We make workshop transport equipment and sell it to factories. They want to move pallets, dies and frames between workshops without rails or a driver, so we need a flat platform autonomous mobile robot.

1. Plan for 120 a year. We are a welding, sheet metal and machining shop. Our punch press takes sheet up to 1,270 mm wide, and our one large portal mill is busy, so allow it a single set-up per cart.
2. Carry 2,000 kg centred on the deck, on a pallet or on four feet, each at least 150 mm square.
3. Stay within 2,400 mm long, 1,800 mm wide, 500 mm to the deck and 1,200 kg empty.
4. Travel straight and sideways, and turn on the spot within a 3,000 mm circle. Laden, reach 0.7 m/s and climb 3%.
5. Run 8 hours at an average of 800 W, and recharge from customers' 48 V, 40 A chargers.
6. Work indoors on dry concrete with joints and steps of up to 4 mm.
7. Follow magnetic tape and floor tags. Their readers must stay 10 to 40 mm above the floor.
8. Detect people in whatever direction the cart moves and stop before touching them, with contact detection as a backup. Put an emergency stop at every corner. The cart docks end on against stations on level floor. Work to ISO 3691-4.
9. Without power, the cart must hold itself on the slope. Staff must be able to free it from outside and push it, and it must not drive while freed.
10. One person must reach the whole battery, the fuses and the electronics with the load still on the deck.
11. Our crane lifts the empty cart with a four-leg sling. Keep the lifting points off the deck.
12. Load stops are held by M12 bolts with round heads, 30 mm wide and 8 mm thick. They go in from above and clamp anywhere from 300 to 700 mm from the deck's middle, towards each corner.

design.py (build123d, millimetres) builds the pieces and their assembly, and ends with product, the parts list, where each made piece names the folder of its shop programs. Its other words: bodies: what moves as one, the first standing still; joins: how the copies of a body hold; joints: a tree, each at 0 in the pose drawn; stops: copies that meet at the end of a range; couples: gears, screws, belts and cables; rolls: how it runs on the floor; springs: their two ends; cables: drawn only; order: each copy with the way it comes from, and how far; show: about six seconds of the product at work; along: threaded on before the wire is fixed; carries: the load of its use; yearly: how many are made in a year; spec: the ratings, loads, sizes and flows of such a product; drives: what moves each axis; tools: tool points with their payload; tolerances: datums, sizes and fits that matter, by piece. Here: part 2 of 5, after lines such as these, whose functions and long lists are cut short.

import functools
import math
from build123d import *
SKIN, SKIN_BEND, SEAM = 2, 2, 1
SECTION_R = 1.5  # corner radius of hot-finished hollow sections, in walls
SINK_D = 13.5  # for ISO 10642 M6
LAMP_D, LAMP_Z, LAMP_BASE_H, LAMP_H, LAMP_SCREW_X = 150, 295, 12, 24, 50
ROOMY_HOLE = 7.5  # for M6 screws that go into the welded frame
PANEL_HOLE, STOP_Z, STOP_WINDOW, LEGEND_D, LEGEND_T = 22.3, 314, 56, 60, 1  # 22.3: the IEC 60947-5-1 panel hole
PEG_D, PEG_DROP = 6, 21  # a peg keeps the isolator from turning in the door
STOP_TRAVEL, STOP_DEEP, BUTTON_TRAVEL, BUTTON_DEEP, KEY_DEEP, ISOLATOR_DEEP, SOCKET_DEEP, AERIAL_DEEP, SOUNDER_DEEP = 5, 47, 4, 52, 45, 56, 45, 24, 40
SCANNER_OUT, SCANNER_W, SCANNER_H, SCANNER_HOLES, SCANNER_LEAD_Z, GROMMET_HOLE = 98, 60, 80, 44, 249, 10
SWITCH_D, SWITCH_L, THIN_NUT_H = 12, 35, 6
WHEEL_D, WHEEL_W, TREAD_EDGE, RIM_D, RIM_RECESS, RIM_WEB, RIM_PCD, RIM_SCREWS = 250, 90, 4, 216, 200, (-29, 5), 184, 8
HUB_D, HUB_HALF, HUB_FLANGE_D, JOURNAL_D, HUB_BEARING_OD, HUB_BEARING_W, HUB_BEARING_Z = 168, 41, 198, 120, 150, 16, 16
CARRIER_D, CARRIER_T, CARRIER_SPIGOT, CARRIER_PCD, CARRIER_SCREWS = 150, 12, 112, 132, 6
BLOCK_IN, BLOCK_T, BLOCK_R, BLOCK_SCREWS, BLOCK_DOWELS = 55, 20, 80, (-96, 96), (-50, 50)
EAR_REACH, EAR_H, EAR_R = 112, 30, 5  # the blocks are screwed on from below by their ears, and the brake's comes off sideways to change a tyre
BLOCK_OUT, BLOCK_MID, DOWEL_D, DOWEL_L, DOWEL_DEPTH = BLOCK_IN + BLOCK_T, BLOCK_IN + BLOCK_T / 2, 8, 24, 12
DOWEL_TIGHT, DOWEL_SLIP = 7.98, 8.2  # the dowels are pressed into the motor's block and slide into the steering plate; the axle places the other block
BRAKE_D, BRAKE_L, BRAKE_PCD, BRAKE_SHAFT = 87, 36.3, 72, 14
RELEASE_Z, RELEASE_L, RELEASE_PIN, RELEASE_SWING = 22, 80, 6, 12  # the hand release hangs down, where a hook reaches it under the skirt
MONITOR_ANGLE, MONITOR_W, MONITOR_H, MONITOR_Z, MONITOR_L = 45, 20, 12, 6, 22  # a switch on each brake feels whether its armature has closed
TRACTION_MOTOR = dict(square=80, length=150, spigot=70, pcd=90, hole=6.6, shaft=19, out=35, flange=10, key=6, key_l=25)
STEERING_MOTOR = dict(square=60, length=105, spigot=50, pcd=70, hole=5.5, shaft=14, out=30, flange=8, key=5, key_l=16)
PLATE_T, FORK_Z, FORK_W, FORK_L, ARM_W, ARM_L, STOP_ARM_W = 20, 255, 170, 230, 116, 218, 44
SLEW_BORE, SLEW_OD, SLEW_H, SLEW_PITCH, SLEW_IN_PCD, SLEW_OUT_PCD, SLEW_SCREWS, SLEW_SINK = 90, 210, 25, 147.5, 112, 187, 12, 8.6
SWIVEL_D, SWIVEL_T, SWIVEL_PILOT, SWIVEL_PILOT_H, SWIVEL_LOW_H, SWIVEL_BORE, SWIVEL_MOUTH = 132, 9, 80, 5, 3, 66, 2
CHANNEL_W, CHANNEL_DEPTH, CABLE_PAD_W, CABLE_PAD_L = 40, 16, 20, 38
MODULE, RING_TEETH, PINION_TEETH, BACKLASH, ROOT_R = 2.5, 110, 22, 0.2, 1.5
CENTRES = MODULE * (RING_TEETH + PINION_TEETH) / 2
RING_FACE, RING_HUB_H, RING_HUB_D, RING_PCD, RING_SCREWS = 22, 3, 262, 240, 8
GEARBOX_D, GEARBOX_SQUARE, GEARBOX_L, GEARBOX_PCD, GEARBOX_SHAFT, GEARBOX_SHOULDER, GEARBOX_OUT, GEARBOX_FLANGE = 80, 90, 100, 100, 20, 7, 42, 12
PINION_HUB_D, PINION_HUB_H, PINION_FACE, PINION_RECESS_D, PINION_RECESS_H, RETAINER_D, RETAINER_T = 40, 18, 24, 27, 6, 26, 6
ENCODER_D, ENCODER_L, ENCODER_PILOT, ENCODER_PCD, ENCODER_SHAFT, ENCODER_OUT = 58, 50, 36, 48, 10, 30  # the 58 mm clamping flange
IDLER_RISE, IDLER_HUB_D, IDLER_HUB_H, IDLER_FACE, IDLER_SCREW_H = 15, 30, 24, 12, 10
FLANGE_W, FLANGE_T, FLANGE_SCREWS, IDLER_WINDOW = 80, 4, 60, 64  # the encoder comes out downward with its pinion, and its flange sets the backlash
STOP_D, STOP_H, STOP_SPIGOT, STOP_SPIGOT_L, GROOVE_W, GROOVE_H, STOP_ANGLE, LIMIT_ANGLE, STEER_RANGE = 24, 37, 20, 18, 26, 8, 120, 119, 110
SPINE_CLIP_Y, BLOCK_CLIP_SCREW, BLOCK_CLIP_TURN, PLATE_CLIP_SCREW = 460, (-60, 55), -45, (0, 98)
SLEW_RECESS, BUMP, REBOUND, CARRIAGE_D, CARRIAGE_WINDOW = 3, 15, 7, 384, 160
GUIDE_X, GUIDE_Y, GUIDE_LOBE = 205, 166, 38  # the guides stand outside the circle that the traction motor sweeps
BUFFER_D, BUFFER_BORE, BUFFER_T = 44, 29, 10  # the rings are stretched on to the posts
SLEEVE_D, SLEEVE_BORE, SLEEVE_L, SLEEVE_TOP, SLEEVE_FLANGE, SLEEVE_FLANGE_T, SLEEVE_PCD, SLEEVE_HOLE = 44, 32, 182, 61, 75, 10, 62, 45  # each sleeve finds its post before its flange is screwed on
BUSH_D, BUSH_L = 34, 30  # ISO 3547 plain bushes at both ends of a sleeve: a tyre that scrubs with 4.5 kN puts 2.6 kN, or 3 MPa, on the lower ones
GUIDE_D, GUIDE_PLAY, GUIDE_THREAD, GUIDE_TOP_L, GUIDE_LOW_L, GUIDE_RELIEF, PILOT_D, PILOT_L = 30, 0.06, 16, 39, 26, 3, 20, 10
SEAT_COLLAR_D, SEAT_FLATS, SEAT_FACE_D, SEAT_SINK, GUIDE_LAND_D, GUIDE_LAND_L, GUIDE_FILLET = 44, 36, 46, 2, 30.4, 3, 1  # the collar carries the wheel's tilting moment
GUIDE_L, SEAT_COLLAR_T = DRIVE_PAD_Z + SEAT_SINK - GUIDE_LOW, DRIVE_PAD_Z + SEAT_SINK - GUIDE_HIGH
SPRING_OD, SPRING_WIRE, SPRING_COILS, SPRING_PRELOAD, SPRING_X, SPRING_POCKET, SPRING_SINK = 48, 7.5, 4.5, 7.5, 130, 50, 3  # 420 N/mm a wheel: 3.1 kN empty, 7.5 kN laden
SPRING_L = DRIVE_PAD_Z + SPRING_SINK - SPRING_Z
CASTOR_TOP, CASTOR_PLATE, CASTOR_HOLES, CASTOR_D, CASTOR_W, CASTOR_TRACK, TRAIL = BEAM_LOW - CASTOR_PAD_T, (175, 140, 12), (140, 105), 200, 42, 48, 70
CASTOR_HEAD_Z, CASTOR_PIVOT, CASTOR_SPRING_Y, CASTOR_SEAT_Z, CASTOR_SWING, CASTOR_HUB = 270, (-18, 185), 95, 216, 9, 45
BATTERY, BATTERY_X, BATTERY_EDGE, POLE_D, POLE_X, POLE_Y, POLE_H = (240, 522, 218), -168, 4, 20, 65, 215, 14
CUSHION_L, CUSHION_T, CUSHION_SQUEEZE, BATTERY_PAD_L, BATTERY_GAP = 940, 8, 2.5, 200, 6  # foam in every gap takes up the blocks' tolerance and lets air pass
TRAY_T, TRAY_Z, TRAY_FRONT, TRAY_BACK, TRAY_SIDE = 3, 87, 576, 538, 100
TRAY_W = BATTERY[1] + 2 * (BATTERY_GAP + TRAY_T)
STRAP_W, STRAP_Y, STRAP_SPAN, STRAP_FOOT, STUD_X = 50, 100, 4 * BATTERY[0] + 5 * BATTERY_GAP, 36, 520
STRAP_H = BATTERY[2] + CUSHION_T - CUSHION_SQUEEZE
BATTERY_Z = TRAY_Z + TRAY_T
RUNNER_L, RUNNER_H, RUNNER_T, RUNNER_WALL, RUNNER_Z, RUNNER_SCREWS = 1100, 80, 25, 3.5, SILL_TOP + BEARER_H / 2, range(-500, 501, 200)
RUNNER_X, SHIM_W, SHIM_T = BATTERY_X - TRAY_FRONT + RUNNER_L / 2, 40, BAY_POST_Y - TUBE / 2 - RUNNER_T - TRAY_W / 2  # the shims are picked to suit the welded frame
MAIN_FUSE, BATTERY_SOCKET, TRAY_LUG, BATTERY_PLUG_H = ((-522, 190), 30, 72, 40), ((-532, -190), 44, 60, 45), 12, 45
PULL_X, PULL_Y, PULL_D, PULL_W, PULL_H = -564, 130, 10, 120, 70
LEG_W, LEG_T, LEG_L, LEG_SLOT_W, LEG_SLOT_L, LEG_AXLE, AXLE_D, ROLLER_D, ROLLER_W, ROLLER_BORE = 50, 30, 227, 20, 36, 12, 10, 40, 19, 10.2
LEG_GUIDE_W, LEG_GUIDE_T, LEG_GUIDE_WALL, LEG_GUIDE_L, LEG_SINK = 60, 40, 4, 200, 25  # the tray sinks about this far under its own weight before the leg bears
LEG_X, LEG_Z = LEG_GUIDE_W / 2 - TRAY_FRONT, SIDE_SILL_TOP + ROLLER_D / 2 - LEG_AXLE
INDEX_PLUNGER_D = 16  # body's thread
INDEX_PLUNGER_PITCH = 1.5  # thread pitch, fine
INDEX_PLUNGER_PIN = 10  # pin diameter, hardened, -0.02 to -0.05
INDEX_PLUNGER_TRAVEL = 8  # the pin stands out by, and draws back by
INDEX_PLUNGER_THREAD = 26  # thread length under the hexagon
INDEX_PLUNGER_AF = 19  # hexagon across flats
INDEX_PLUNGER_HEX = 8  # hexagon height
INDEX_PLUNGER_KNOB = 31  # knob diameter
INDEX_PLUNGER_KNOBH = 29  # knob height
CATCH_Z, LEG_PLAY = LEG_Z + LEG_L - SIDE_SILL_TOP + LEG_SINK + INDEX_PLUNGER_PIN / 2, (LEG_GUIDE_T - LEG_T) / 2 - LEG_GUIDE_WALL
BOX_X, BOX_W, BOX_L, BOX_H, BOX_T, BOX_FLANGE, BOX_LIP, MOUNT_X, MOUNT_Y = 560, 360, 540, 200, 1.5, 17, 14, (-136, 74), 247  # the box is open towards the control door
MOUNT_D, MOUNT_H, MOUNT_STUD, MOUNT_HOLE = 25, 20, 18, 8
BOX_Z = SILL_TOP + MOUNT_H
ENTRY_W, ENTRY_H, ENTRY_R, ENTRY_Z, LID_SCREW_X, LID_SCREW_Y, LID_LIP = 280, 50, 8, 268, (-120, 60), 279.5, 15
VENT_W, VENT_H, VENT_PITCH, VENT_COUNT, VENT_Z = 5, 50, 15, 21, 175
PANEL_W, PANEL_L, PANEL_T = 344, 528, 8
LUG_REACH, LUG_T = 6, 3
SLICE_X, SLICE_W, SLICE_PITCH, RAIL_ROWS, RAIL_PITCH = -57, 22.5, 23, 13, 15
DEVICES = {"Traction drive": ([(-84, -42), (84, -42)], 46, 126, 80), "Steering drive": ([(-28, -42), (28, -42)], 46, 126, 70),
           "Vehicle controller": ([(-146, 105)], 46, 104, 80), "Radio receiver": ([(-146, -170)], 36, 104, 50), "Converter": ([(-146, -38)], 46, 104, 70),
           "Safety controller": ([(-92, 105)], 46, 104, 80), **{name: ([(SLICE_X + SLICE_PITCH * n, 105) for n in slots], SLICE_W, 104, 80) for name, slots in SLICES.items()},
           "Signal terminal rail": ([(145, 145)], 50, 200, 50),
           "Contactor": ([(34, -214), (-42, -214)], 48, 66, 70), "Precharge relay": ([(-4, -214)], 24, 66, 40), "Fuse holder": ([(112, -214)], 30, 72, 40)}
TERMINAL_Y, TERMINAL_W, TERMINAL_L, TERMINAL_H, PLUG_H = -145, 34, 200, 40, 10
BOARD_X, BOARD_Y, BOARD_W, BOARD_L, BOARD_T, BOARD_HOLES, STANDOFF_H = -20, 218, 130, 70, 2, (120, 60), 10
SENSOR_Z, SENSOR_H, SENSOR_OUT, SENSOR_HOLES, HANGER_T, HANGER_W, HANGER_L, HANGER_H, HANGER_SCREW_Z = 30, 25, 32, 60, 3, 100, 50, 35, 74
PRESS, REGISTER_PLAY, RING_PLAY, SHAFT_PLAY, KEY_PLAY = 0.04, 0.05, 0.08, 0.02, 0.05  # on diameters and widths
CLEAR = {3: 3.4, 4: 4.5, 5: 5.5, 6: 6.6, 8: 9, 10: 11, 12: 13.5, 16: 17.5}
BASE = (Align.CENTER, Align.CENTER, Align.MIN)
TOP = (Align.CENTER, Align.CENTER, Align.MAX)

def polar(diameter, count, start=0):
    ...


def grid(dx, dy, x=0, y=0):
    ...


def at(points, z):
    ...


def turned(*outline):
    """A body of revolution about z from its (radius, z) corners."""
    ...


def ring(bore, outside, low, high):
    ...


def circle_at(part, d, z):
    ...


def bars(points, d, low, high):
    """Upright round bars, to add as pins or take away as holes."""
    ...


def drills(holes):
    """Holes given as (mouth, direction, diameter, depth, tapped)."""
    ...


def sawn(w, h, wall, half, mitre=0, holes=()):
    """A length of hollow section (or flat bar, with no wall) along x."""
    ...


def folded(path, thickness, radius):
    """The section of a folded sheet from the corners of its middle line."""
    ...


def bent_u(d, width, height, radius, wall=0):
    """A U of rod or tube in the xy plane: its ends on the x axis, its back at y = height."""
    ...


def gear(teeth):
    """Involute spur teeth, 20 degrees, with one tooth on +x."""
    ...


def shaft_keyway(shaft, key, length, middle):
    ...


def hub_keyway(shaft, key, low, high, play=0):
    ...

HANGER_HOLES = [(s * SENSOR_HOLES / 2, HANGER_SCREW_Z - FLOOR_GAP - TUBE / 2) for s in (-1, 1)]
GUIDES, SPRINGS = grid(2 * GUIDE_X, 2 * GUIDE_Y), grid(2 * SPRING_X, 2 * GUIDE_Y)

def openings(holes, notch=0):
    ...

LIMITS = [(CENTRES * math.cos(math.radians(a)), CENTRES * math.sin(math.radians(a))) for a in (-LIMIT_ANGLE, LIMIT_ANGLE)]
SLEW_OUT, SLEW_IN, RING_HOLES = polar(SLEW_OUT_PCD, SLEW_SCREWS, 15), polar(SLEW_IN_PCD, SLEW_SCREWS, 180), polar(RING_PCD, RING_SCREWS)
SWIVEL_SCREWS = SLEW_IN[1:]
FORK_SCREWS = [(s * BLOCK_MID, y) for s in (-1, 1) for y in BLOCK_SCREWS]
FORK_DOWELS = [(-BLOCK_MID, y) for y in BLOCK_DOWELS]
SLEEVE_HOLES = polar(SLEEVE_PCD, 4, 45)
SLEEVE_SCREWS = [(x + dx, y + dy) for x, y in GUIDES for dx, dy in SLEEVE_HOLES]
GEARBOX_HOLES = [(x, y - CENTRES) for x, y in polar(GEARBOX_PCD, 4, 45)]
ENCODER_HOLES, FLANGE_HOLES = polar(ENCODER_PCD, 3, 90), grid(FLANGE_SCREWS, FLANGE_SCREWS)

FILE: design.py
CARRIER_HOLES, RIM_HOLES, BRAKE_HOLES = polar(CARRIER_PCD, CARRIER_SCREWS), polar(RIM_PCD, RIM_SCREWS), polar(BRAKE_PCD, 3, 90)
BLOCK_TOP = FORK_Z - WHEEL_D / 2


def carriage_outline():
    with BuildSketch() as outline:
        Circle(CARRIAGE_D / 2)
        with Locations((0, -GUIDE_Y), (0, GUIDE_Y)):
            Rectangle(2 * (GUIDE_X + GUIDE_LOBE), 2 * GUIDE_LOBE)
        fillet(outline.vertices().filter_by(lambda corner: abs(corner.Y) > 1), 10)
        Circle(CARRIAGE_WINDOW / 2, mode=Mode.SUBTRACT)
        with Locations(*GUIDES):
            Circle(SLEEVE_HOLE / 2, mode=Mode.SUBTRACT)
    return outline.sketch


def make_suspension_plate():
    with BuildPart() as plate:
        extrude(carriage_outline(), amount=PLATE_T)
        add(bars(SPRINGS, SPRING_POCKET, PLATE_T - SPRING_SINK, PLATE_T), mode=Mode.SUBTRACT)
        Cylinder((SLEW_OD + REGISTER_PLAY) / 2, SLEW_RECESS, align=BASE, mode=Mode.SUBTRACT)  # register of the slewing bearing
        with BuildSketch():  # the stop post runs in this groove
            SlotArc(CenterArc((0, 0), CENTRES, -STOP_ANGLE, 2 * STOP_ANGLE, mode=Mode.PRIVATE), GROOVE_W)
        extrude(amount=GROOVE_H, dir=(0, 0, 1), mode=Mode.SUBTRACT)
        for points, d in ((SLEEVE_SCREWS, 6), (SLEW_OUT, 8), (RING_HOLES, CLEAR[10]), (LIMITS, SWITCH_D)):
            add(bars(points, d, 0, PLATE_T), mode=Mode.SUBTRACT)
    return plate.part


def make_guide_post():
    r, t, neck, low, top = (GUIDE_D - GUIDE_PLAY) / 2, GUIDE_THREAD / 2, GUIDE_THREAD / 2 - 1.5, -GUIDE_LOW_L, GUIDE_L + GUIDE_TOP_L
    land, collar, under, pilot = GUIDE_LAND_D / 2, SEAT_COLLAR_D / 2, GUIDE_L - SEAT_COLLAR_T, (PILOT_D - REGISTER_PLAY) / 2
    with BuildPart() as post:
        add(turned((0, low), (neck, low), (t, low + 1.5), (t, -GUIDE_RELIEF), (neck, -GUIDE_RELIEF), (neck, 0), (r - 1, 0), (r, 1), (r, under - GUIDE_LAND_L), (land, under - GUIDE_LAND_L), (land, under),
                   (collar, under), (collar, GUIDE_L - 0.5), (collar - 0.5, GUIDE_L), (pilot, GUIDE_L), (pilot, GUIDE_L + PILOT_L - pilot + t), (t, GUIDE_L + PILOT_L), (t, top - 1.5), (neck, top), (0, top)))
        fillet(circle_at(post, GUIDE_LAND_D, under), GUIDE_FILLET)
        Box(SEAT_COLLAR_D + 2, SEAT_FLATS, 2 * top + 2, mode=Mode.INTERSECT)  # spanner flats
    return post.part


def make_guide_sleeve():
    r, bore, seat, flange, low, top = SLEEVE_D / 2, SLEEVE_BORE / 2, BUSH_D / 2, SLEEVE_FLANGE / 2, SLEEVE_TOP - SLEEVE_L, SLEEVE_TOP
    with BuildPart() as sleeve:
        add(turned((seat + 0.5, low), (r - 0.5, low), (r, low + 0.5), (r, -SLEEVE_FLANGE_T), (flange, -SLEEVE_FLANGE_T), (flange, 0), (r, 0), (r, top - 0.5), (r - 0.5, top),
                   (seat + 0.5, top), (seat, top - 1), (seat, top - BUSH_L), (bore, top - BUSH_L), (bore, low + BUSH_L), (seat, low + BUSH_L), (seat, low + 1)))
        fillet(circle_at(sleeve, SLEEVE_D, -SLEEVE_FLANGE_T), ROOT_R)
        add(bars(SLEEVE_HOLES, CLEAR[6], -SLEEVE_FLANGE_T, 0), mode=Mode.SUBTRACT)
    return sleeve.part


def make_suspension_spring():
    return ring(SPRING_OD - 2 * SPRING_WIRE, SPRING_OD, 0, SPRING_L)


def make_buffer_ring():
    return ring(BUFFER_BORE, BUFFER_D, 0, BUFFER_T)


def make_ring_gear():
    with BuildPart() as wheel:
        extrude(gear(RING_TEETH), amount=RING_FACE, dir=(0, 0, 1))
        Cylinder(RING_HUB_D / 2, RING_FACE + RING_HUB_H, align=BASE)
        fillet(circle_at(wheel, RING_HUB_D, RING_FACE), ROOT_R)
        top, bore = RING_FACE + RING_HUB_H, (SLEW_OD + RING_PLAY) / 2
        add(turned((0, 0), (bore, 0), (bore, top - 1), (bore + 1, top), (0, top)), mode=Mode.SUBTRACT)
        add(bars(RING_HOLES, 10, 0, top), mode=Mode.SUBTRACT)
    return wheel.part


def make_swivel_hub():
    low, high, r, bore, top = (SWIVEL_PILOT - REGISTER_PLAY) / 2, (SLEW_BORE - REGISTER_PLAY) / 2, SWIVEL_D / 2, SWIVEL_BORE / 2, SWIVEL_T + SWIVEL_PILOT_H
    with BuildPart() as hub:
        add(turned((bore, SWIVEL_MOUTH - SWIVEL_LOW_H), (bore + SWIVEL_MOUTH, -SWIVEL_LOW_H), (low - 0.5, -SWIVEL_LOW_H), (low, 0.5 - SWIVEL_LOW_H), (low, 0), (r, 0), (r, SWIVEL_T),
                   (high, SWIVEL_T), (high, top - 1), (high - 1, top), (bore + SWIVEL_MOUTH, top), (bore, top - SWIVEL_MOUTH)))
        add(bars(SWIVEL_SCREWS, CLEAR[8], 0, SWIVEL_T), mode=Mode.SUBTRACT)
    return hub.part


def make_cable_pad():
    with BuildPart() as pad:
        Box(CABLE_PAD_L, CABLE_PAD_W, CUSHION_T, align=BASE)
    return pad.part


def fork_outline():
    with BuildSketch() as outline:
        Rectangle(FORK_W, FORK_L)
        Rectangle(ARM_W, 2 * ARM_L)
        Rectangle(CENTRES + STOP_ARM_W / 2, STOP_ARM_W, align=(Align.MIN, Align.CENTER))
        fillet(outline.vertices(), 12)
    return outline.sketch


FORK_M6 = [*GEARBOX_HOLES, PLATE_CLIP_SCREW, *((x, y + CENTRES) for x, y in FLANGE_HOLES)]


def steering_blank():
    with BuildPart() as plate:
        extrude(fork_outline(), amount=PLATE_T)
        for points, d in (([(0, -CENTRES)], GEARBOX_D + REGISTER_PLAY), (SWIVEL_SCREWS, 8), (FORK_SCREWS, 12), ([(CENTRES, 0)], STOP_SPIGOT), ([(0, CENTRES)], IDLER_WINDOW), (FORK_M6, 6)):
            add(bars(points, d, 0, PLATE_T), mode=Mode.SUBTRACT)
    return plate.part


def make_steering_plate():
    with BuildPart() as plate:
        add(steering_blank())
        add(bars(FORK_DOWELS, DOWEL_SLIP, 0, DOWEL_DEPTH + 3), mode=Mode.SUBTRACT)
        with BuildSketch(Plane.XY.offset(PLATE_T)):  # the hub's register and the cables' channel; their floor keeps the cables off the tyre
            Circle(SWIVEL_PILOT / 2)
            Rectangle(FORK_W, CHANNEL_W, align=(Align.MAX, Align.CENTER))
        extrude(amount=-CHANNEL_DEPTH, mode=Mode.SUBTRACT)
    return plate.part


def make_encoder_flange():
    with BuildPart() as flange:
        with BuildSketch():
            RectangleRounded(FLANGE_W, FLANGE_W, 8)
        extrude(amount=FLANGE_T)
        for points, d in (([(0, 0)], ENCODER_PILOT + 0.5), (ENCODER_HOLES, CLEAR[4]), (FLANGE_HOLES, 7)):
            add(bars(points, d, 0, FLANGE_T), mode=Mode.SUBTRACT)
    return flange.part


def block_outline(top):
    with BuildSketch() as outline:
        Circle(BLOCK_R)
        Rectangle(2 * BLOCK_R, top, align=(Align.CENTER, Align.MIN))
        with Locations((0, BLOCK_TOP - EAR_H)):
            Rectangle(2 * EAR_REACH, top - BLOCK_TOP + EAR_H, align=(Align.CENTER, Align.MIN))
        fillet(outline.vertices().group_by(Axis.Y)[-2], EAR_R)
    return outline.sketch


def make_support_block():
    with BuildPart() as block:
        extrude(block_outline(BLOCK_TOP), amount=BLOCK_T)
        add(bars([(0, 0)], CARRIER_SPIGOT + REGISTER_PLAY, 0, BLOCK_T) + bars(CARRIER_HOLES, CLEAR[8], 0, BLOCK_T) + bars([BLOCK_CLIP_SCREW], 6, 0, BLOCK_T), mode=Mode.SUBTRACT)
        edge = lambda xs, d, depth: drills([((x, BLOCK_TOP, BLOCK_T / 2), (0, -1, 0), d, depth, False) for x in xs])
        add(edge(BLOCK_SCREWS, CLEAR[12], EAR_H) + edge(BLOCK_DOWELS, DOWEL_TIGHT, DOWEL_DEPTH + 3), mode=Mode.SUBTRACT)
    return block.part


def make_wheel_rim():
    bore, recess, half, (low, high) = (HUB_D + REGISTER_PLAY) / 2, RIM_RECESS / 2, WHEEL_W / 2, RIM_WEB
    with BuildPart() as rim:
        add(turned((bore + 1, low), (recess, low), (recess, -half), (RIM_D / 2, -half), (RIM_D / 2, half), (recess, half), (recess, high), (bore, high), (bore, low + 1)))
        add(bars(RIM_HOLES, CLEAR[8], low, high), mode=Mode.SUBTRACT)
    return rim.part


def make_wheel_tread():  # cast polyurethane, 92 Shore A
    with BuildPart() as tread:
        add(ring(RIM_D, WHEEL_D, -WHEEL_W / 2, WHEEL_W / 2))
        fillet(tread.edges().filter_by(GeomType.CIRCLE).group_by(SortBy.RADIUS)[-1], TREAD_EDGE)
    return tread.part


def make_steering_pinion():
    top = PINION_HUB_H + PINION_FACE
    with BuildPart() as pinion:
        Cylinder(PINION_HUB_D / 2, PINION_HUB_H, align=BASE)
        extrude(Pos(0, 0, PINION_HUB_H) * gear(PINION_TEETH), amount=PINION_FACE, dir=(0, 0, 1))
        fillet(circle_at(pinion, PINION_HUB_D, PINION_HUB_H), ROOT_R)
        with Locations((0, 0, top)):
            CounterBoreHole((GEARBOX_SHAFT + SHAFT_PLAY) / 2, PINION_RECESS_D / 2, PINION_RECESS_H)
        add(hub_keyway(GEARBOX_SHAFT, 6, 0, top, KEY_PLAY), mode=Mode.SUBTRACT)
    return pinion.part


def make_pinion_retainer():
    with BuildPart() as retainer:
        Cylinder(RETAINER_D / 2, RETAINER_T, align=BASE)
        with Locations((0, 0, RETAINER_T)):
            CounterSinkHole(CLEAR[6] / 2, SINK_D / 2, counter_sink_angle=90)
    return retainer.part


def make_encoder_pinion():
    with BuildPart() as pinion:
        Cylinder(IDLER_HUB_D / 2, IDLER_HUB_H, align=BASE)
        extrude(Pos(0, 0, IDLER_HUB_H) * gear(PINION_TEETH), amount=IDLER_FACE, dir=(0, 0, 1))
        add(bars([(0, 0)], ENCODER_SHAFT + SHAFT_PLAY, 0, IDLER_HUB_H + IDLER_FACE), mode=Mode.SUBTRACT)
        add(drills([((0, 0, IDLER_SCREW_H), (1, 0, 0), 4, IDLER_HUB_D / 2, True)]), mode=Mode.SUBTRACT)
    return pinion.part


def make_stop_post():
    r, spigot = STOP_D / 2, (STOP_SPIGOT + PRESS) / 2
    return turned((0, -STOP_SPIGOT_L), (spigot - 0.5, -STOP_SPIGOT_L), (spigot, 1 - STOP_SPIGOT_L), (spigot, 0), (r, 0), (r, STOP_H - 0.5), (r - 0.5, STOP_H), (0, STOP_H))


# ======== Battery tray and electrical box
TRAY_PATH = [(s * (TRAY_W - TRAY_T) / 2, z) for s in (-1, 1) for z in (TRAY_SIDE, TRAY_T / 2)[::-s]]
STRAP_PATH = [(s * x, z) for s in (-1, 1) for x, z in [(STRAP_SPAN / 2 + TRAY_T + STRAP_FOOT, TRAY_T / 2), ((STRAP_SPAN + TRAY_T) / 2, TRAY_T / 2), ((STRAP_SPAN + TRAY_T) / 2, STRAP_H + TRAY_T / 2)][::-s]]
STRAP_STUDS, PULL_SCREWS = grid(2 * STUD_X, 2 * STRAP_Y), [(PULL_X, PULL_Y + s * PULL_W / 2) for s in (-1, 1)]
STUDS = STRAP_STUDS + [(x, y + s * (length / 2 + TRAY_LUG)) for (x, y), _, length, _ in (MAIN_FUSE, BATTERY_SOCKET) for s in (-1, 1)]
MOUNTS, LID_SCREWS = ([(x, s * y) for x in xs for s in (-1, 1)] for xs, y in ((MOUNT_X, MOUNT_Y), (LID_SCREW_X, LID_SCREW_Y)))
BOX_PATH = [(s * (BOX_W - BOX_T) / 2, z) for s, top in ((-1, BOX_H - 0.5), (1, BOX_LIP)) for z in (top, BOX_T / 2)[::-s]]
BOX_END_PATH = [(s * y, z) for s in (-1, 1) for y, z in [(BOX_L / 2 + BOX_FLANGE, BOX_H - BOX_T / 2), ((BOX_L - BOX_T) / 2, BOX_H - BOX_T / 2), ((BOX_L - BOX_T) / 2, BOX_T / 2)][::-s]]
BOX_SIDE_L, BOX_END_W = BOX_L - 4 * BOX_T, BOX_W - 4 * BOX_T  # the corners stay open by one bend
LID_PATH = [(s * (BOX_W / 2 + BOX_T + 1), z) for s in (-1, 1) for z in (BOX_T - LID_LIP, BOX_T / 2)[::-s]]
DEVICE_SCREWS = [(x, y + s * (length / 2 + LUG_REACH)) for places, _, length, _ in DEVICES.values() for x, y in places for s in (-1, 1)] + [(s * (TERMINAL_L / 2 + LUG_REACH), TERMINAL_Y) for s in (-1, 1)]
STANDOFFS = grid(*BOARD_HOLES, BOARD_X, BOARD_Y)
HANGER_PATH = [(HANGER_T / 2, HANGER_H), (HANGER_T / 2, HANGER_T / 2), (HANGER_L, HANGER_T / 2)]


def make_battery_tray():  # its origin lies under the middle of the battery
    with BuildPart() as tray:
        with BuildSketch(Plane.YZ.offset(-TRAY_FRONT)):
            add(folded(TRAY_PATH, TRAY_T, TRAY_T))
        extrude(amount=TRAY_FRONT + TRAY_BACK, dir=(1, 0, 0))
        with BuildSketch():  # the leg drops through here
            with Locations((LEG_X, 0)):
                RectangleRounded(LEG_W + 2 * LEG_PLAY, LEG_T + 2 * LEG_PLAY, (SECTION_R - 1) * LEG_GUIDE_WALL)
        extrude(amount=TRAY_T, mode=Mode.SUBTRACT)
        add(bars(STUDS, 6, 0, TRAY_T) + bars(PULL_SCREWS, CLEAR[6], 0, TRAY_T), mode=Mode.SUBTRACT)
        add(drills([((RUNNER_X - BATTERY_X + x, -TRAY_W / 2, RUNNER_Z - TRAY_Z), (0, 1, 0), ROOMY_HOLE, TRAY_W, False) for x in RUNNER_SCREWS]), mode=Mode.SUBTRACT)
    return tray.part


CATCH_HOLE = ((CATCH_Z - BATTERY_Z - LEG_GUIDE_L / 2, -LEG_GUIDE_T / 2, 0), (0, 1, 0), INDEX_PLUNGER_D, 2 * LEG_GUIDE_WALL, True)


def make_leg_guide():
    return sawn(LEG_GUIDE_T, LEG_GUIDE_W, LEG_GUIDE_WALL, LEG_GUIDE_L / 2, holes=[CATCH_HOLE])


def make_drop_leg():  # it lies along x, with its foot at the origin
    with BuildPart() as leg:
        Box(LEG_L, LEG_T, LEG_W, align=(Align.MIN, Align.CENTER, Align.CENTER))
        with BuildSketch():
            SlotCenterToCenter(2 * LEG_SLOT_L, LEG_SLOT_W)
        extrude(amount=LEG_W, both=True, mode=Mode.SUBTRACT)
        add(drills([((LEG_AXLE, -LEG_T / 2, 0), (0, 1, 0), AXLE_D - SHAFT_PLAY, LEG_T, False)]), mode=Mode.SUBTRACT)
    return leg.part


def make_leg_roller():
    bore, r, half = ROLLER_BORE / 2, ROLLER_D / 2, ROLLER_W / 2
    return turned((bore, -half), (r - 1, -half), (r, 1 - half), (r, half - 1), (r - 1, half), (bore, half))


def make_runner_shim():
    with BuildPart() as shim:
        Box(RUNNER_L, SHIM_W, SHIM_T, align=BASE)
        add(bars([(x, 0) for x in RUNNER_SCREWS], ROOMY_HOLE, 0, SHIM_T), mode=Mode.SUBTRACT)
    return shim.part


def make_battery_strap():
    with BuildPart() as strap:
        with BuildSketch(Plane.XZ):
            add(folded(STRAP_PATH, TRAY_T, TRAY_T))
        extrude(amount=STRAP_W / 2, both=True)
        add(bars([(-STUD_X, 0), (STUD_X, 0)], 8, 0, TRAY_T), mode=Mode.SUBTRACT)
    return strap.part


def make_strap_cushion():
    with BuildPart() as cushion:
        Box(CUSHION_L, STRAP_W, CUSHION_T, align=BASE)
    return cushion.part


def make_battery_pad():
    with BuildPart() as pad:
        Box(BATTERY_PAD_L, STRAP_W, CUSHION_T, align=BASE)
    return pad.part


def make_electrical_box():
    with BuildPart() as box:
        with BuildSketch(Plane.XZ):
            add(folded(BOX_PATH, BOX_T, BOX_T))
        extrude(amount=BOX_SIDE_L / 2, both=True)
        with BuildSketch(Plane.YZ):
            add(folded(BOX_END_PATH, BOX_T, BOX_T))
        extrude(amount=BOX_END_W / 2, both=True)
        with BuildSketch(Plane.XZ):  # cable entries and vents in both ends
            with Locations((0, ENTRY_Z - BOX_Z)):
                RectangleRounded(ENTRY_W, ENTRY_H, ENTRY_R)
            with Locations((0, VENT_Z - BOX_Z)):
                with GridLocations(VENT_PITCH, 0, VENT_COUNT, 1):
                    SlotOverall(VENT_H, VENT_W, rotation=90)
        extrude(amount=BOX_L, both=True, mode=Mode.SUBTRACT)
        add(bars(MOUNTS, CLEAR[8], 0, BOX_T) + bars(LID_SCREWS, 6.4, BOX_H - BOX_T, BOX_H), mode=Mode.SUBTRACT)
    return box.part


def make_box_lid():
    with BuildPart() as lid:
        with BuildSketch(Plane.XZ):
            add(folded(LID_PATH, BOX_T, BOX_T))
        extrude(amount=BOX_L / 2 + BOX_FLANGE, both=True)
        add(bars(LID_SCREWS, CLEAR[6], 0, BOX_T), mode=Mode.SUBTRACT)
    return lid.part


def make_mounting_plate():
    with BuildPart() as plate:
        with BuildSketch():
            RectangleRounded(PANEL_W, PANEL_L, 5)
        extrude(amount=PANEL_T)
        add(bars(MOUNTS, MOUNT_HOLE, 0, PANEL_T) + bars(DEVICE_SCREWS, 4, 0, PANEL_T) + bars(STANDOFFS, 3, 0, PANEL_T), mode=Mode.SUBTRACT)
    return plate.part


def make_output_board():
    with BuildPart() as board:
        Box(BOARD_W, BOARD_L, BOARD_T, align=BASE)
        add(bars(grid(*BOARD_HOLES), 3.2, 0, BOARD_T), mode=Mode.SUBTRACT)
    return board.part


def make_sensor_hanger():
    with BuildPart() as hanger:
        with BuildSketch(Plane.YZ):
            add(folded(HANGER_PATH, HANGER_T, HANGER_T + 1))
        extrude(amount=HANGER_W / 2, both=True)
        add(bars([(x, SENSOR_OUT) for x, _ in HANGER_HOLES], CLEAR[4], 0, HANGER_T), mode=Mode.SUBTRACT)
        add(drills([((x, 0, HANGER_SCREW_Z - SENSOR_Z - SENSOR_H), (0, 1, 0), 7, HANGER_T, False) for x, _ in HANGER_HOLES]), mode=Mode.SUBTRACT)
    return hanger.part


# ======== Bought units: drives
def motor_holes(m):
    return polar(m["pcd"], 4, 45)


def motor_sizes(m):
    """Stator outside and bore, the stack's ends and the back of the frame."""
    return 0.85 * m["square"], 0.55 * m["square"], -m["flange"] - 0.2 * m["square"], -0.66 * m["length"], -0.8 * m["length"]


def motor_sockets(m):
    """The power and the encoder socket, on the +y side."""
    return [(0, m["square"] / 2 + 12, -f * m["length"]) for f in (0.3, 0.6)]


def motor_outline(m):
    with BuildSketch() as outline:
        Rectangle(m["square"], m["square"])
        chamfer(outline.vertices(), 0.32 * m["square"])  # room for the flange's screws
    return outline.sketch

def make_motor_frame(m):
    outside, _, _, _, back = motor_sizes(m)
    with BuildPart() as frame:
        with BuildSketch():
            Rectangle(m["square"], m["square"])
            Circle(0.675 * m["square"], mode=Mode.INTERSECT)
        extrude(amount=-m["flange"])
        extrude(motor_outline(m), amount=back)
        Cylinder(m["spigot"] / 2, 3, align=BASE)
        for x, y, z in motor_sockets(m):
            with Locations(Plane((x, y, z), z_dir=(0, 1, 0))):
                Cylinder(10, 14, align=TOP)
        add(bars([(0, 0)], outside, back + 6, -m["flange"] - 2) + bars([(0, 0)], m["shaft"] + 0.1, back, 3) + bars(motor_holes(m), m["hole"], -m["flange"], 0), mode=Mode.SUBTRACT)
    return frame.part


def make_motor_stator(m):
    outside, bore, front, rear, _ = motor_sizes(m)
    a, b, c, d = bore / 2, bore / 2 + 2, outside / 2 - 3, outside / 2
    return turned((a, rear), (b, rear), (b, rear - 7), (c, rear - 7), (c, rear), (d, rear), (d, front), (c, front), (c, front + 7), (b, front + 7), (b, front), (a, front))


def make_motor_rotor(m):
    _, bore, front, rear, back = motor_sizes(m)
    with BuildPart() as rotor:
        add(bars([(0, 0)], m["shaft"], back - 8, m["out"]) + bars([(0, 0)], bore - 1, rear, front) + bars([(0, 0)], 36, back - 8, back - 6))  # shaft, magnets, encoder disc
        add(shaft_keyway(m["shaft"], m["key"], m["key_l"], m["out"] - 3 - m["key_l"] / 2), mode=Mode.SUBTRACT)
    return rotor.part


def make_motor_encoder(m):
    back = motor_sizes(m)[4]
    with BuildPart() as cap:
        extrude(Pos(0, 0, back) * motor_outline(m), amount=-m["length"] - back)
        add(bars([(0, 0)], 42, back - 10, back), mode=Mode.SUBTRACT)
    return cap.part


def make_hub_housing():  # motor side of the axle, with the fixed ring gear; the teeth are left undrawn
    m, inner = TRACTION_MOTOR, BLOCK_IN - CARRIER_T
    with BuildPart() as housing:
        add(turned((m["spigot"] / 2 + 0.02, -BLOCK_OUT), (CARRIER_SPIGOT / 2 - 1, -BLOCK_OUT), (CARRIER_SPIGOT / 2, 1 - BLOCK_OUT), (CARRIER_SPIGOT / 2, -BLOCK_IN), (CARRIER_D / 2, -BLOCK_IN), (CARRIER_D / 2, -inner),
                   (JOURNAL_D / 2, -inner), (JOURNAL_D / 2, 6), (53, 6), (53, -32), (16.05, -32), (16.05, 4 - BLOCK_OUT), (m["spigot"] / 2 + 0.02, 4 - BLOCK_OUT)))
        add(bars(CARRIER_HOLES, 8, -BLOCK_IN, -inner) + bars(motor_holes(m), 6, -BLOCK_OUT, 14 - BLOCK_OUT), mode=Mode.SUBTRACT)
    return housing.part


def make_hub_end_cover():
    inner = BLOCK_IN - CARRIER_T
    with BuildPart() as cover:
        add(turned((8.05, BLOCK_OUT), (CARRIER_SPIGOT / 2 - 1, BLOCK_OUT), (CARRIER_SPIGOT / 2, BLOCK_OUT - 1), (CARRIER_SPIGOT / 2, BLOCK_IN), (CARRIER_D / 2, BLOCK_IN), (CARRIER_D / 2, inner), (JOURNAL_D / 2, inner),
                   (JOURNAL_D / 2, HUB_BEARING_Z), (50, HUB_BEARING_Z), (50, BLOCK_IN), (8.05, BLOCK_IN)))
        add(bars(CARRIER_HOLES, 8, inner, BLOCK_IN) + bars(BRAKE_HOLES, 4, BLOCK_OUT - 12, BLOCK_OUT), mode=Mode.SUBTRACT)
    return cover.part


def make_hub_output():  # the wheel hub is the planet carrier
    seat, step = HUB_BEARING_OD / 2, HUB_BEARING_OD / 2 - 4
    with BuildPart() as hub:
        add(turned((seat, -HUB_HALF), (HUB_FLANGE_D / 2, -HUB_HALF), (HUB_FLANGE_D / 2, RIM_WEB[0]), (HUB_D / 2, RIM_WEB[0]), (HUB_D / 2, HUB_HALF - 1), (HUB_D / 2 - 1, HUB_HALF), (seat, HUB_HALF), (seat, HUB_BEARING_Z), (step, HUB_BEARING_Z),
                   (step, 15), (8.5, 15), (8.5, 7), (step, 7), (step, -HUB_BEARING_Z), (seat, -HUB_BEARING_Z)))
        planets = polar(61, 3)
        add(bars(planets, 18, -30, 7) + bars(planets, 44, -30, -16) + bars(planets, 44, -13, 5))
        add(bars(RIM_HOLES, 8, -HUB_HALF, RIM_WEB[0]), mode=Mode.SUBTRACT)
    return hub.part


def make_hub_sun_shaft():
    m, floor = TRACTION_MOTOR, TRACTION_MOTOR["out"] - BLOCK_OUT
    with BuildPart() as shaft:
        add(turned((m["shaft"] / 2 + 0.01, 5 - BLOCK_OUT), (16, 5 - BLOCK_OUT), (16, -33), (8, -33), (8, BLOCK_OUT), (BRAKE_SHAFT / 2, BLOCK_OUT), (BRAKE_SHAFT / 2, BLOCK_OUT + 20), (0, BLOCK_OUT + 20), (0, floor), (m["shaft"] / 2 + 0.01, floor)))
        add([hub_keyway(m["shaft"], m["key"], -BLOCK_OUT, floor), shaft_keyway(BRAKE_SHAFT, 5, 16, BLOCK_OUT + 10)], mode=Mode.SUBTRACT)
    return shaft.part


def bearing_ring(bore, outside, width, pitch, ball, inner):
    """One ring of a rolling bearing; the rolling elements are drawn as a ridge on the inner ring."""
    p, c = pitch / 2, width / 2
    if inner:
        return turned((bore / 2, 0), (p - 0.25, 0), (p - 0.25, c - ball), (p, c - ball), (p + ball, c), (p, c + ball), (p - 0.25, c + ball), (p - 0.25, width), (bore / 2, width))
    return turned((p + 0.25, 0), (outside / 2 - 1, 0), (outside / 2, 1), (outside / 2, width - 1), (outside / 2 - 1, width), (p + 0.25, width), (p + 0.25, c + ball), (p + 0.25 + ball, c), (p + 0.25, c - ball))


def make_hub_bearing(inner):
    return bearing_ring(JOURNAL_D, HUB_BEARING_OD, HUB_BEARING_W, (JOURNAL_D + HUB_BEARING_OD) / 2, 4, inner)


def make_hub_seal():
    a, b = JOURNAL_D / 2, HUB_BEARING_OD / 2
    return turned((b, 0), (b, 8), (a + 3, 8), (a, 2), (a + 2, 1), (a + 5, 6), (b - 2, 6), (b - 2, 0))


def make_slewing_ring(inner):  # the two rings are counterbored from opposite sides
    holes, low, high = (SLEW_IN, SLEW_H - SLEW_SINK, SLEW_H) if inner else (SLEW_OUT, 0, SLEW_SINK)
    with BuildPart() as race:
        add(bearing_ring(SLEW_BORE, SLEW_OD, SLEW_H, SLEW_PITCH, 7, inner))
        add(bars(holes, CLEAR[8], 0, SLEW_H) + bars(holes, 14, low, high), mode=Mode.SUBTRACT)
    return race.part


def make_brake_body():
    with BuildPart() as body:
        add(turned((12.5, 11.2), (BRAKE_D / 2, 11.2), (BRAKE_D / 2, BRAKE_L - 1), (BRAKE_D / 2 - 1, BRAKE_L), (12.5, BRAKE_L)))
        add(bars(BRAKE_HOLES, 8, 0, 11.2))
        add(bars(BRAKE_HOLES, 4.3, 0, BRAKE_L), mode=Mode.SUBTRACT)
        add(drills([((s * BRAKE_D / 2, 0, RELEASE_Z), (-s, 0, 0), RELEASE_PIN + 0.1, 8, False) for s in (-1, 1)]), mode=Mode.SUBTRACT)
    return body.part


def make_brake_release():  # its eccentric pins draw the armature back
    inner = BRAKE_D / 2 + 3
    with BuildPart() as lever:
        with BuildSketch(Plane.XY.offset(RELEASE_Z)):
            Circle(inner + 4)
            with Locations((0, -RELEASE_L)):
                Rectangle(10, RELEASE_L, align=(Align.CENTER, Align.MIN))
                Circle(10)
                Circle(6, mode=Mode.SUBTRACT)  # eye for the hook
            Circle(inner, mode=Mode.SUBTRACT)
            with Locations((0, RELEASE_PIN)):
                Rectangle(2 * BRAKE_D, BRAKE_D, align=(Align.CENTER, Align.MIN), mode=Mode.SUBTRACT)
        extrude(amount=5, both=True)
        add(drills([((s * (inner + 1), 0, RELEASE_Z), (-s, 0, 0), RELEASE_PIN, 11.9, False) for s in (-1, 1)]))
    return lever.part


def make_guide_bush():
    bore, r = GUIDE_D / 2, BUSH_D / 2
    return turned((bore, 0), (r - 0.4, 0), (r, 1), (r, BUSH_L - 1), (r - 0.4, BUSH_L), (bore, BUSH_L))


def make_brake_monitor():  # its plunger lies on the armature's back
    with BuildPart() as switch:
        with Locations((BRAKE_D / 2 + MONITOR_H, 0, MONITOR_Z)):
            Box(2 * MONITOR_H, MONITOR_W, MONITOR_L, align=(Align.MAX, Align.CENTER, Align.MIN))
        add(bars([(0, 0)], BRAKE_D, 0, BRAKE_L), mode=Mode.SUBTRACT)
    return switch.part


def make_brake_armature():
    with BuildPart() as plate:
        add(ring(25, BRAKE_D - 1, 6, 11))
        add(bars(BRAKE_HOLES, 8.1, 6, 11), mode=Mode.SUBTRACT)
    return plate.part


def make_brake_disc():
    with BuildPart() as disc:
        add(turned((BRAKE_SHAFT / 2, 0), (31, 0), (31, 6), (12, 6), (12, 18), (BRAKE_SHAFT / 2, 18)))
        add(hub_keyway(BRAKE_SHAFT, 5, 0, 18), mode=Mode.SUBTRACT)
    return disc.part


def make_gearbox_case():
    m = STEERING_MOTOR
    with BuildPart() as case:
        with BuildSketch():
            Rectangle(GEARBOX_SQUARE, GEARBOX_SQUARE)
            Circle(GEARBOX_PCD / 2 + 8, mode=Mode.INTERSECT)
        extrude(amount=-GEARBOX_FLANGE)
        add(bars([(0, 0)], GEARBOX_D, -GEARBOX_L, 3))
        for d, low, high in ((25.1, -28, 3), (62, -64, -27.9), (24.1, -GEARBOX_L, -64), (m["spigot"] + 0.04, -GEARBOX_L, 4 - GEARBOX_L)):
            add(bars([(0, 0)], d, low, high), mode=Mode.SUBTRACT)
        add(bars(polar(GEARBOX_PCD, 4, 45), CLEAR[6], -GEARBOX_FLANGE, 0) + bars(motor_holes(m), 5, -GEARBOX_L, 12 - GEARBOX_L), mode=Mode.SUBTRACT)
    return case.part


def make_gearbox_output():
    with BuildPart() as shaft:
        add(turned((0, -38), (30, -38), (30, -28), (12.5, -28), (12.5, GEARBOX_SHOULDER), (GEARBOX_SHAFT / 2, GEARBOX_SHOULDER), (GEARBOX_SHAFT / 2, GEARBOX_OUT), (3, GEARBOX_OUT), (3, GEARBOX_OUT - 17), (0, GEARBOX_OUT - 17)))
        planets = polar(37, 3)
        add(bars(planets, 8, -62, -38) + bars(planets, 24, -62, -52) + bars(planets, 24, -50, -39))
        add(shaft_keyway(GEARBOX_SHAFT, 6, 25, 24), mode=Mode.SUBTRACT)
    return shaft.part


def make_gearbox_input():
    m = STEERING_MOTOR
    mouth, floor = 5 - GEARBOX_L, m["out"] - GEARBOX_L
    with BuildPart() as sun:
        add(turned((m["shaft"] / 2 + 0.01, mouth), (12, mouth), (12, -65), (6, -65), (6, -38.1), (0, -38.1), (0, floor), (m["shaft"] / 2 + 0.01, floor)))
        add(hub_keyway(m["shaft"], m["key"], mouth, floor), mode=Mode.SUBTRACT)
    return sun.part


def make_encoder_body():
    with BuildPart() as body:
        add(bars([(0, 0)], ENCODER_D, -ENCODER_L, 0) + bars([(0, 0)], ENCODER_PILOT, 0, 10))
        add(drills([((-ENCODER_D / 2 + 2, 0, 14 - ENCODER_L), (-1, 0, 0), 14, 14, False)]))
        add(bars([(0, 0)], ENCODER_SHAFT + 0.1, -20, 10) + bars([(0, 0)], 30, -24, -20) + bars(ENCODER_HOLES, 4, -10, 0), mode=Mode.SUBTRACT)
    return body.part


def make_encoder_shaft():
    with BuildPart() as shaft:
        add(bars([(0, 0)], ENCODER_SHAFT, -21, ENCODER_OUT) + bars([(0, 0)], 29, -23.9, -20.1))
        add(Solid.make_box(2, ENCODER_SHAFT, 15, Plane((ENCODER_SHAFT / 2 - 0.5, -ENCODER_SHAFT / 2, ENCODER_OUT - 15))), mode=Mode.SUBTRACT)
    return shaft.part


# ======== Bought units: castor, drawn standing on the floor under its swivel axis
def across(y, z, d, half):
    return Solid.make_cylinder(d / 2, 2 * half, Plane((-half, y, z), z_dir=(1, 0, 0)))


def make_castor_plate():
    low = CASTOR_TOP - CASTOR_PLATE[2]
    with BuildPart() as plate:
        with BuildSketch(Plane.XY.offset(low)):
            RectangleRounded(*CASTOR_PLATE[:2], 15)
        extrude(amount=CASTOR_PLATE[2])
        add(bars([(0, 0)], 40, CASTOR_HEAD_Z - 1, low) + bars([(0, 0)], 60, CASTOR_HEAD_Z - 14, CASTOR_HEAD_Z - 0.1))  # king pin
        add(bars(grid(*CASTOR_HOLES), 14, low, CASTOR_TOP), mode=Mode.SUBTRACT)
    return plate.part


def make_castor_thrust_bearing():
    low, top = CASTOR_HEAD_Z + 19, CASTOR_TOP - CASTOR_PLATE[2]
    return turned((20.05, low), (52, low), (52, low + 6), (47, low + 6), (47, top - 6), (52, top - 6), (52, top), (20.05, top))


def make_castor_fork():
    y, z = CASTOR_PIVOT
    with BuildPart() as fork:
        with BuildSketch(Plane.XY.offset(CASTOR_HEAD_Z)):
            Circle(60)
            with Locations((0, -5)):
                Rectangle(136, 70)
            Rectangle(76, CASTOR_SPRING_Y + 35, align=(Align.CENTER, Align.MIN))
            Circle(20.05, mode=Mode.SUBTRACT)
        extrude(amount=19)
        for x in (-67, 57):
            with BuildSketch(Plane.YZ.offset(x)):
                Polygon((y - 22, z), (y + 22, z), (30, CASTOR_HEAD_Z), (y - 22, CASTOR_HEAD_Z), align=None)
                with Locations((y, z)):
                    Circle(22)
            extrude(amount=10)
        add([across(y, z, 20, 60), across(y, z + 40, 14, 60)])  # pivot and stop pin
    return fork.part


def make_castor_arm():
    y, z = CASTOR_PIVOT
    with BuildSketch() as slot:  # the fork's stop pin runs here
        SlotArc(CenterArc((y, z), 40, 90 - CASTOR_SWING, CASTOR_SWING, mode=Mode.PRIVATE), 14.1)
    with BuildPart() as arm:
        for x in (-56.8, 46.8):
            with BuildSketch(Plane.YZ.offset(x)):
                Polygon((y - 18, z - 12), (TRAIL - 20, CASTOR_D / 2 - 16), (TRAIL + 22, CASTOR_D / 2 - 12), (CASTOR_SPRING_Y + 32, CASTOR_SEAT_Z - 10), (CASTOR_SPRING_Y + 32, CASTOR_SEAT_Z), (y + 50, CASTOR_SEAT_Z), (y + 18, z + 58), (y - 18, z + 58), align=None)
                with Locations((TRAIL, CASTOR_D / 2)):
                    Circle(27)
                with Locations((y, z)):
                    Circle(10.05, mode=Mode.SUBTRACT)
                add(slot.sketch, mode=Mode.SUBTRACT)
            extrude(amount=10, dir=(1, 0, 0))
        with Locations((0, CASTOR_SPRING_Y, CASTOR_SEAT_Z)):
            Box(100, 64, 10, align=TOP)
        add([across(TRAIL, CASTOR_D / 2, 25, 50), *bars([(0, CASTOR_SPRING_Y)], 32, CASTOR_SEAT_Z, CASTOR_SEAT_Z + 8)])
    return arm.part


def make_castor_spring():
    return ring(36, 60, 0, CASTOR_HEAD_Z - CASTOR_SEAT_Z)


def make_castor_wheel():
    h, hub = CASTOR_W / 2, CASTOR_HUB / 2
    return turned((26, -hub), (36, -hub), (36, -6), (77, -6), (77, -h), (85, -h), (85, -6), (87, -6), (87, 6), (85, 6), (85, h), (77, h), (77, 6), (36, 6), (36, hub), (26, hub))


def make_castor_tread():
    h, r = CASTOR_W / 2, CASTOR_D / 2
    return turned((85, -h), (r - 3, -h), (r, 3 - h), (r, h - 3), (r - 3, h), (85, h), (85, 6), (87, 6), (87, -6), (85, -6))


def make_castor_wheel_bearing():
    return ring(25.06, 52, 0, 15)


# ======== Bought units: electrics and fittings
def make_battery():
    with BuildPart() as block:
        Box(*BATTERY, align=BASE)
        fillet(block.edges(), BATTERY_EDGE)
        add(bars([(-POLE_X, POLE_Y), (POLE_X, POLE_Y)], POLE_D, BATTERY[2], BATTERY[2] + POLE_H))
    return block.part


def make_pole_cap():
    bore = POLE_D / 2 - 0.3  # it is stretched over the pole
    with BuildPart() as cap:
        add(turned((bore, 0), (POLE_D / 2 + 5, 0), (POLE_D / 2 + 5, POLE_H + 1), (POLE_D / 2 + 4, POLE_H + 2), (0, POLE_H + 2), (0, POLE_H), (bore, POLE_H)))
        for turn in (0, 90):  # ways for the leads
            Box(2 * POLE_D, POLE_D / 2 + 0.5, POLE_H - 1.5, rotation=(0, 0, turn), align=BASE, mode=Mode.SUBTRACT)
    return cap.part


def make_runner():  # the fixed member, with its back on z = 0
    with BuildPart() as runner:
        Box(RUNNER_L, RUNNER_H, RUNNER_T - 3, align=BASE)
        with Locations((0, 0, RUNNER_WALL)):
            Box(RUNNER_L, RUNNER_H - 2 * RUNNER_WALL, RUNNER_T, align=BASE, mode=Mode.SUBTRACT)
        add(bars([(x, 0) for x in RUNNER_SCREWS], ROOMY_HOLE, 0, RUNNER_WALL), mode=Mode.SUBTRACT)
    return runner.part


def make_runner_slide():  # the middle and inner members with their balls and locks, drawn as one and locked in
    with BuildPart() as slide:
        with Locations((0, 0, 8)):
            Box(RUNNER_L, RUNNER_H - 2 * RUNNER_WALL, 8, align=BASE)
        with Locations((0, 0, RUNNER_T)):
            Box(RUNNER_L, RUNNER_H / 2, RUNNER_T - 8, align=TOP)
        add(bars([(x, 0) for x in RUNNER_SCREWS], 6, 8, RUNNER_T), mode=Mode.SUBTRACT)
    return slide.part


def make_pull_handle():
    with BuildPart() as handle:
        add(bent_u(PULL_D, PULL_W, PULL_H, 2 * PULL_D))
        add(drills([((s * PULL_W / 2, 0, 0), (0, 1, 0), 6, 14, True) for s in (-1, 1)]), mode=Mode.SUBTRACT)
    return handle.part


def make_index_plunger_body():
    with BuildPart() as body:
        Cylinder(INDEX_PLUNGER_D / 2, INDEX_PLUNGER_THREAD, align=(Align.CENTER, Align.CENTER, Align.MAX))
        chamfer(body.edges().group_by(Axis.Z)[0], 0.6 * INDEX_PLUNGER_PITCH)
        with BuildSketch():
            RegularPolygon(INDEX_PLUNGER_AF / 2, 6, major_radius=False)
        extrude(amount=INDEX_PLUNGER_HEX)
        Cylinder(INDEX_PLUNGER_PIN / 2 + 0.03, 4 * INDEX_PLUNGER_THREAD, mode=Mode.SUBTRACT)
    return body.part


def make_index_plunger_plunger():
    low, r = INDEX_PLUNGER_HEX + 0.3, INDEX_PLUNGER_KNOB / 2  # the knob's underside
    with BuildPart() as plunger:
        with Locations((0, 0, -INDEX_PLUNGER_THREAD - INDEX_PLUNGER_TRAVEL)):
            Cylinder(INDEX_PLUNGER_PIN / 2, INDEX_PLUNGER_THREAD + INDEX_PLUNGER_TRAVEL + low + 1, align=(Align.CENTER, Align.CENTER, Align.MIN))
        chamfer(plunger.edges().group_by(Axis.Z)[0], 0.08 * INDEX_PLUNGER_PIN)
        with BuildSketch(Plane.XZ):
            with BuildLine():
                neck = Spline((0.62 * r, low), (0.94 * r, low + 0.55 * INDEX_PLUNGER_KNOBH), tangents=((-0.1, 1), (1, 0.9)))
                rim = ThreePointArc(neck @ 1, (r, low + 0.65 * INDEX_PLUNGER_KNOBH), (0.93 * r, low + 0.76 * INDEX_PLUNGER_KNOBH))
                crown = Spline(rim @ 1, (0, low + INDEX_PLUNGER_KNOBH), tangents=((-0.6, 0.5), (-1, 0)))
                Polyline(crown @ 1, (0, low), neck @ 0)
            make_face()
        revolve(axis=Axis.Z)
    return plunger.part


def make_tray_case(width, length, height):
    """A case with a lug for an M6 stud at each end."""
    with BuildPart() as case:
        Box(width, length, height, align=BASE)
        fillet(case.edges().filter_by(Axis.Z), 2)
        with BuildSketch():
            RectangleRounded(2 * TRAY_LUG, length + 4 * TRAY_LUG, 3)
        extrude(amount=TRAY_T)
        add(bars([(0, s * (length / 2 + TRAY_LUG)) for s in (-1, 1)], ROOMY_HOLE, 0, TRAY_T), mode=Mode.SUBTRACT)
    return case.part


def make_battery_socket():
    _, width, length, height = BATTERY_SOCKET
    with BuildPart() as socket:
        add(make_tray_case(width, length, height))
        with Locations((0, 0, height)):
            Box(width - 14, length - 14, height / 3, align=TOP, mode=Mode.SUBTRACT)
    return socket.part


def make_battery_plug():
    _, width, length, height = BATTERY_SOCKET
    with BuildPart() as plug:
        Box(width - 6, length - 6, BATTERY_PLUG_H, align=BASE)
        fillet(plug.edges().filter_by(Axis.Z), 5)
        Box(width - 14, length - 14, height / 3, align=TOP)
    return plug.part


def device(width, length, height, plugs, fins=0):
    """A case with a lug at each end and sockets on top, each (y, width)."""
    with BuildPart() as case:
        Box(width, length, height, align=BASE)
        with BuildSketch():
            RectangleRounded(min(width, 24), length + 4 * LUG_REACH, 3)
        extrude(amount=LUG_T)
        for y, w in plugs:
            with Locations((0, y, height)):
                Box(w, 14, PLUG_H, align=BASE)
        if fins:
            with Locations((width / 2, 0, 8)):
                with GridLocations(0, (length - 16) / (fins - 1), 1, fins):
                    Box(16, 5, height, align=BASE, mode=Mode.SUBTRACT)
        add(bars([(0, s * (length / 2 + LUG_REACH)) for s in (-1, 1)], CLEAR[4], 0, LUG_T), mode=Mode.SUBTRACT)
    return case.part


def make_servo_drive(name):
    return device(*DEVICES[name][1:], [(y, 28) for y in (-45, -15, 15, 45)], fins=11)


def make_control_unit(name):
    return device(*DEVICES[name][1:], [(y, DEVICES[name][1] - 6) for y in (-40, 0, 40)])


def make_signal_terminal_rail():
    _, width, *size = DEVICES["Signal terminal rail"]
    return device(width, *size, [((row - RAIL_ROWS // 2) * RAIL_PITCH, width - 6) for row in range(RAIL_ROWS)])


def make_contactor():
    return device(*DEVICES["Contactor"][1:], [(-18, 16), (0, 40), (18, 16)])


def make_precharge_relay():
    return device(*DEVICES["Precharge relay"][1:], [(-18, 16), (0, 16), (18, 16)])


def make_fuse_holder():
    return device(*DEVICES["Fuse holder"][1:], [(-26, 24), (0, 24), (26, 24)])


def make_terminal_block():
    return device(TERMINAL_W, TERMINAL_L, TERMINAL_H, [(y, 24) for y in range(-84, 85, 28)])


def make_scanner_body():
    with BuildPart() as body:
        with BuildSketch():
            RectangleRounded(SCANNER_W, SCANNER_W, 4)
        extrude(amount=-SCANNER_H / 2)
        add(bars(grid(SCANNER_HOLES, SCANNER_HOLES), 4, -8, 0), mode=Mode.SUBTRACT)
    return body.part


def make_scanner_window():
    return turned((0, -SCANNER_H / 2), (SCANNER_W / 2 - 3, -SCANNER_H / 2), (SCANNER_W / 2 - 7, 5 - SCANNER_H), (SCANNER_W / 2 - 5, 5 - SCANNER_H), (SCANNER_W / 2 - 5, -SCANNER_H), (0, -SCANNER_H))


def make_lamp_base():
    with BuildPart() as base:
        Cylinder(LAMP_D / 2, LAMP_BASE_H, align=BASE)
        add(bars([(-LAMP_SCREW_X, 0), (LAMP_SCREW_X, 0)], 5, 0, LAMP_BASE_H - 1), mode=Mode.SUBTRACT)
    return base.part


def make_lamp_lens():
    with BuildPart() as lens:
        add(bars([(0, 0)], LAMP_D - 3, LAMP_BASE_H, LAMP_H))
        fillet(lens.edges().sort_by(Axis.Z)[-1], 6)
        with Locations(*[(x, y, LAMP_H) for k in range(5) for x, y in polar(30 * k, 6 * k or 1)]):  # a small lens over each LED
            Cone(5, 2.5, 2, align=BASE)
    return lens.part


def make_barrel(bezel, height, thread=22, bore=0):
    """A panel fitting's bezel with its threaded barrel."""
    return turned((0, -13), (thread / 2, -13), (thread / 2, 0), (bezel / 2, 0), (bezel / 2, height - 1.5), (bezel / 2 - 1.5, height), *([(bore / 2, height), (bore / 2, 3), (0, 3)] if bore else [(0, height)]))


def make_isolator_body():
    with BuildPart() as body:
        add(make_barrel(56, 16, bore=42))
        add(bars([(0, -PEG_DROP)], PEG_D, -2 * SKIN, 0))
    return body.part


def make_socket_cap():
    return turned((0, 10), (18, 10), (18, 16), (26, 16), (26, 19), (24, 21), (0, 21))


def make_back(width, length, depth, thread=22):
    """Its fixing ring with the contact block behind."""
    with BuildPart() as back:
        add(ring(thread, thread + 7, -14, -SKIN))
        with Locations((0, 0, -14)):
            Box(width, length, depth - 14, align=TOP)
    return back.part


def make_stop_body():
    with BuildPart() as body:
        Cylinder(29.5 / 2, 11, align=BASE)
        fillet(body.edges().group_by(Axis.Z)[-1], 1.2)
        Cylinder(11, 13, align=TOP)
        with Locations((0, 11, 0)):
            Box(3, 2.4, LEGEND_T + SKIN - 0.2, align=TOP)  # key for the notch in the panel
        add(bars([(0, 0)], 18.34, 10 - STOP_TRAVEL, 11), mode=Mode.SUBTRACT)  # the head's stem slides here
    return body.part


def make_stop_head():
    with BuildPart() as head:
        add(bars([(0, 0)], 40, 20, 39))
        fillet(head.edges().group_by(Axis.Z)[-1], 9.5)
        fillet(head.edges().group_by(Axis.Z)[0], 1.5)
        add(bars([(0, 0)], 18.04, 10.2, 36))
        with BuildSketch(Plane.XY.offset(39)):  # arrows that show the way to turn
            for k, tip in enumerate(polar(15.2, 3)):
                SlotArc(CenterArc((0, 0), 7.6, 120 * k, 60), 1.4)
                with Locations(Location(tip, 120 * k + 30)):
                    RegularPolygon(2.8, 3)
        extrude(amount=-0.7, mode=Mode.SUBTRACT)
    return head.part


def make_ring_nut(outside, height, grips, grip_d, bore=22):
    with BuildPart() as nut:
        add(ring(bore, outside, -SKIN - height, -SKIN))
        add(bars(polar(grips, 12), grip_d, -SKIN - height, -SKIN), mode=Mode.SUBTRACT)
    return nut.part


def make_stop_contacts():
    with BuildPart() as contacts:
        with BuildSketch(Plane.XY.offset(-13)):  # coupling on the body's end
            RectangleRounded(29.5, 29.5, 2)
        extrude(amount=-6)
        with Locations(*at([(-5, 0), (5, 0)], -19)):
            Box(9.7, 38, STOP_DEEP - 19, align=TOP)
        with Locations(*at(grid(10, 38), 8 - STOP_DEEP)):
            Box(4.5, 12, 4.5, mode=Mode.SUBTRACT)  # the wire goes in at the block's end
        add(bars(grid(10, 28), 6.5, -STOP_DEEP, 3 - STOP_DEEP), mode=Mode.SUBTRACT)
        add(bars(grid(10, 28), 5.5, 1 - STOP_DEEP, 3.4 - STOP_DEEP))  # terminal screws
    return contacts.part


def make_legend():
    with BuildPart() as legend:
        Cylinder(LEGEND_D / 2, LEGEND_T, align=BASE)
        extrude(openings([(0, 0, PANEL_HOLE)]), amount=LEGEND_T, dir=(0, 0, 1), mode=Mode.SUBTRACT)
    return legend.part


def make_button_barrel():
    with BuildPart() as barrel:
        add(turned((0, -18), (11, -18), (11, 0), (14.75, 0), (14.75, 8.8), (12.55, 11), (11.4, 11), (11.4, 1), (0, 1)))
        with Locations((0, 11, 0)):
            Box(3, 2.4, 1.6, align=TOP)  # key for the notch in the panel
    return barrel.part


def make_button_cap():
    with BuildPart() as button:
        add(bars([(0, 0)], 22.5, 1.2 + BUTTON_TRAVEL, 17))
        fillet(button.edges().sort_by(Axis.Z)[-1], 0.8)
    return button.part
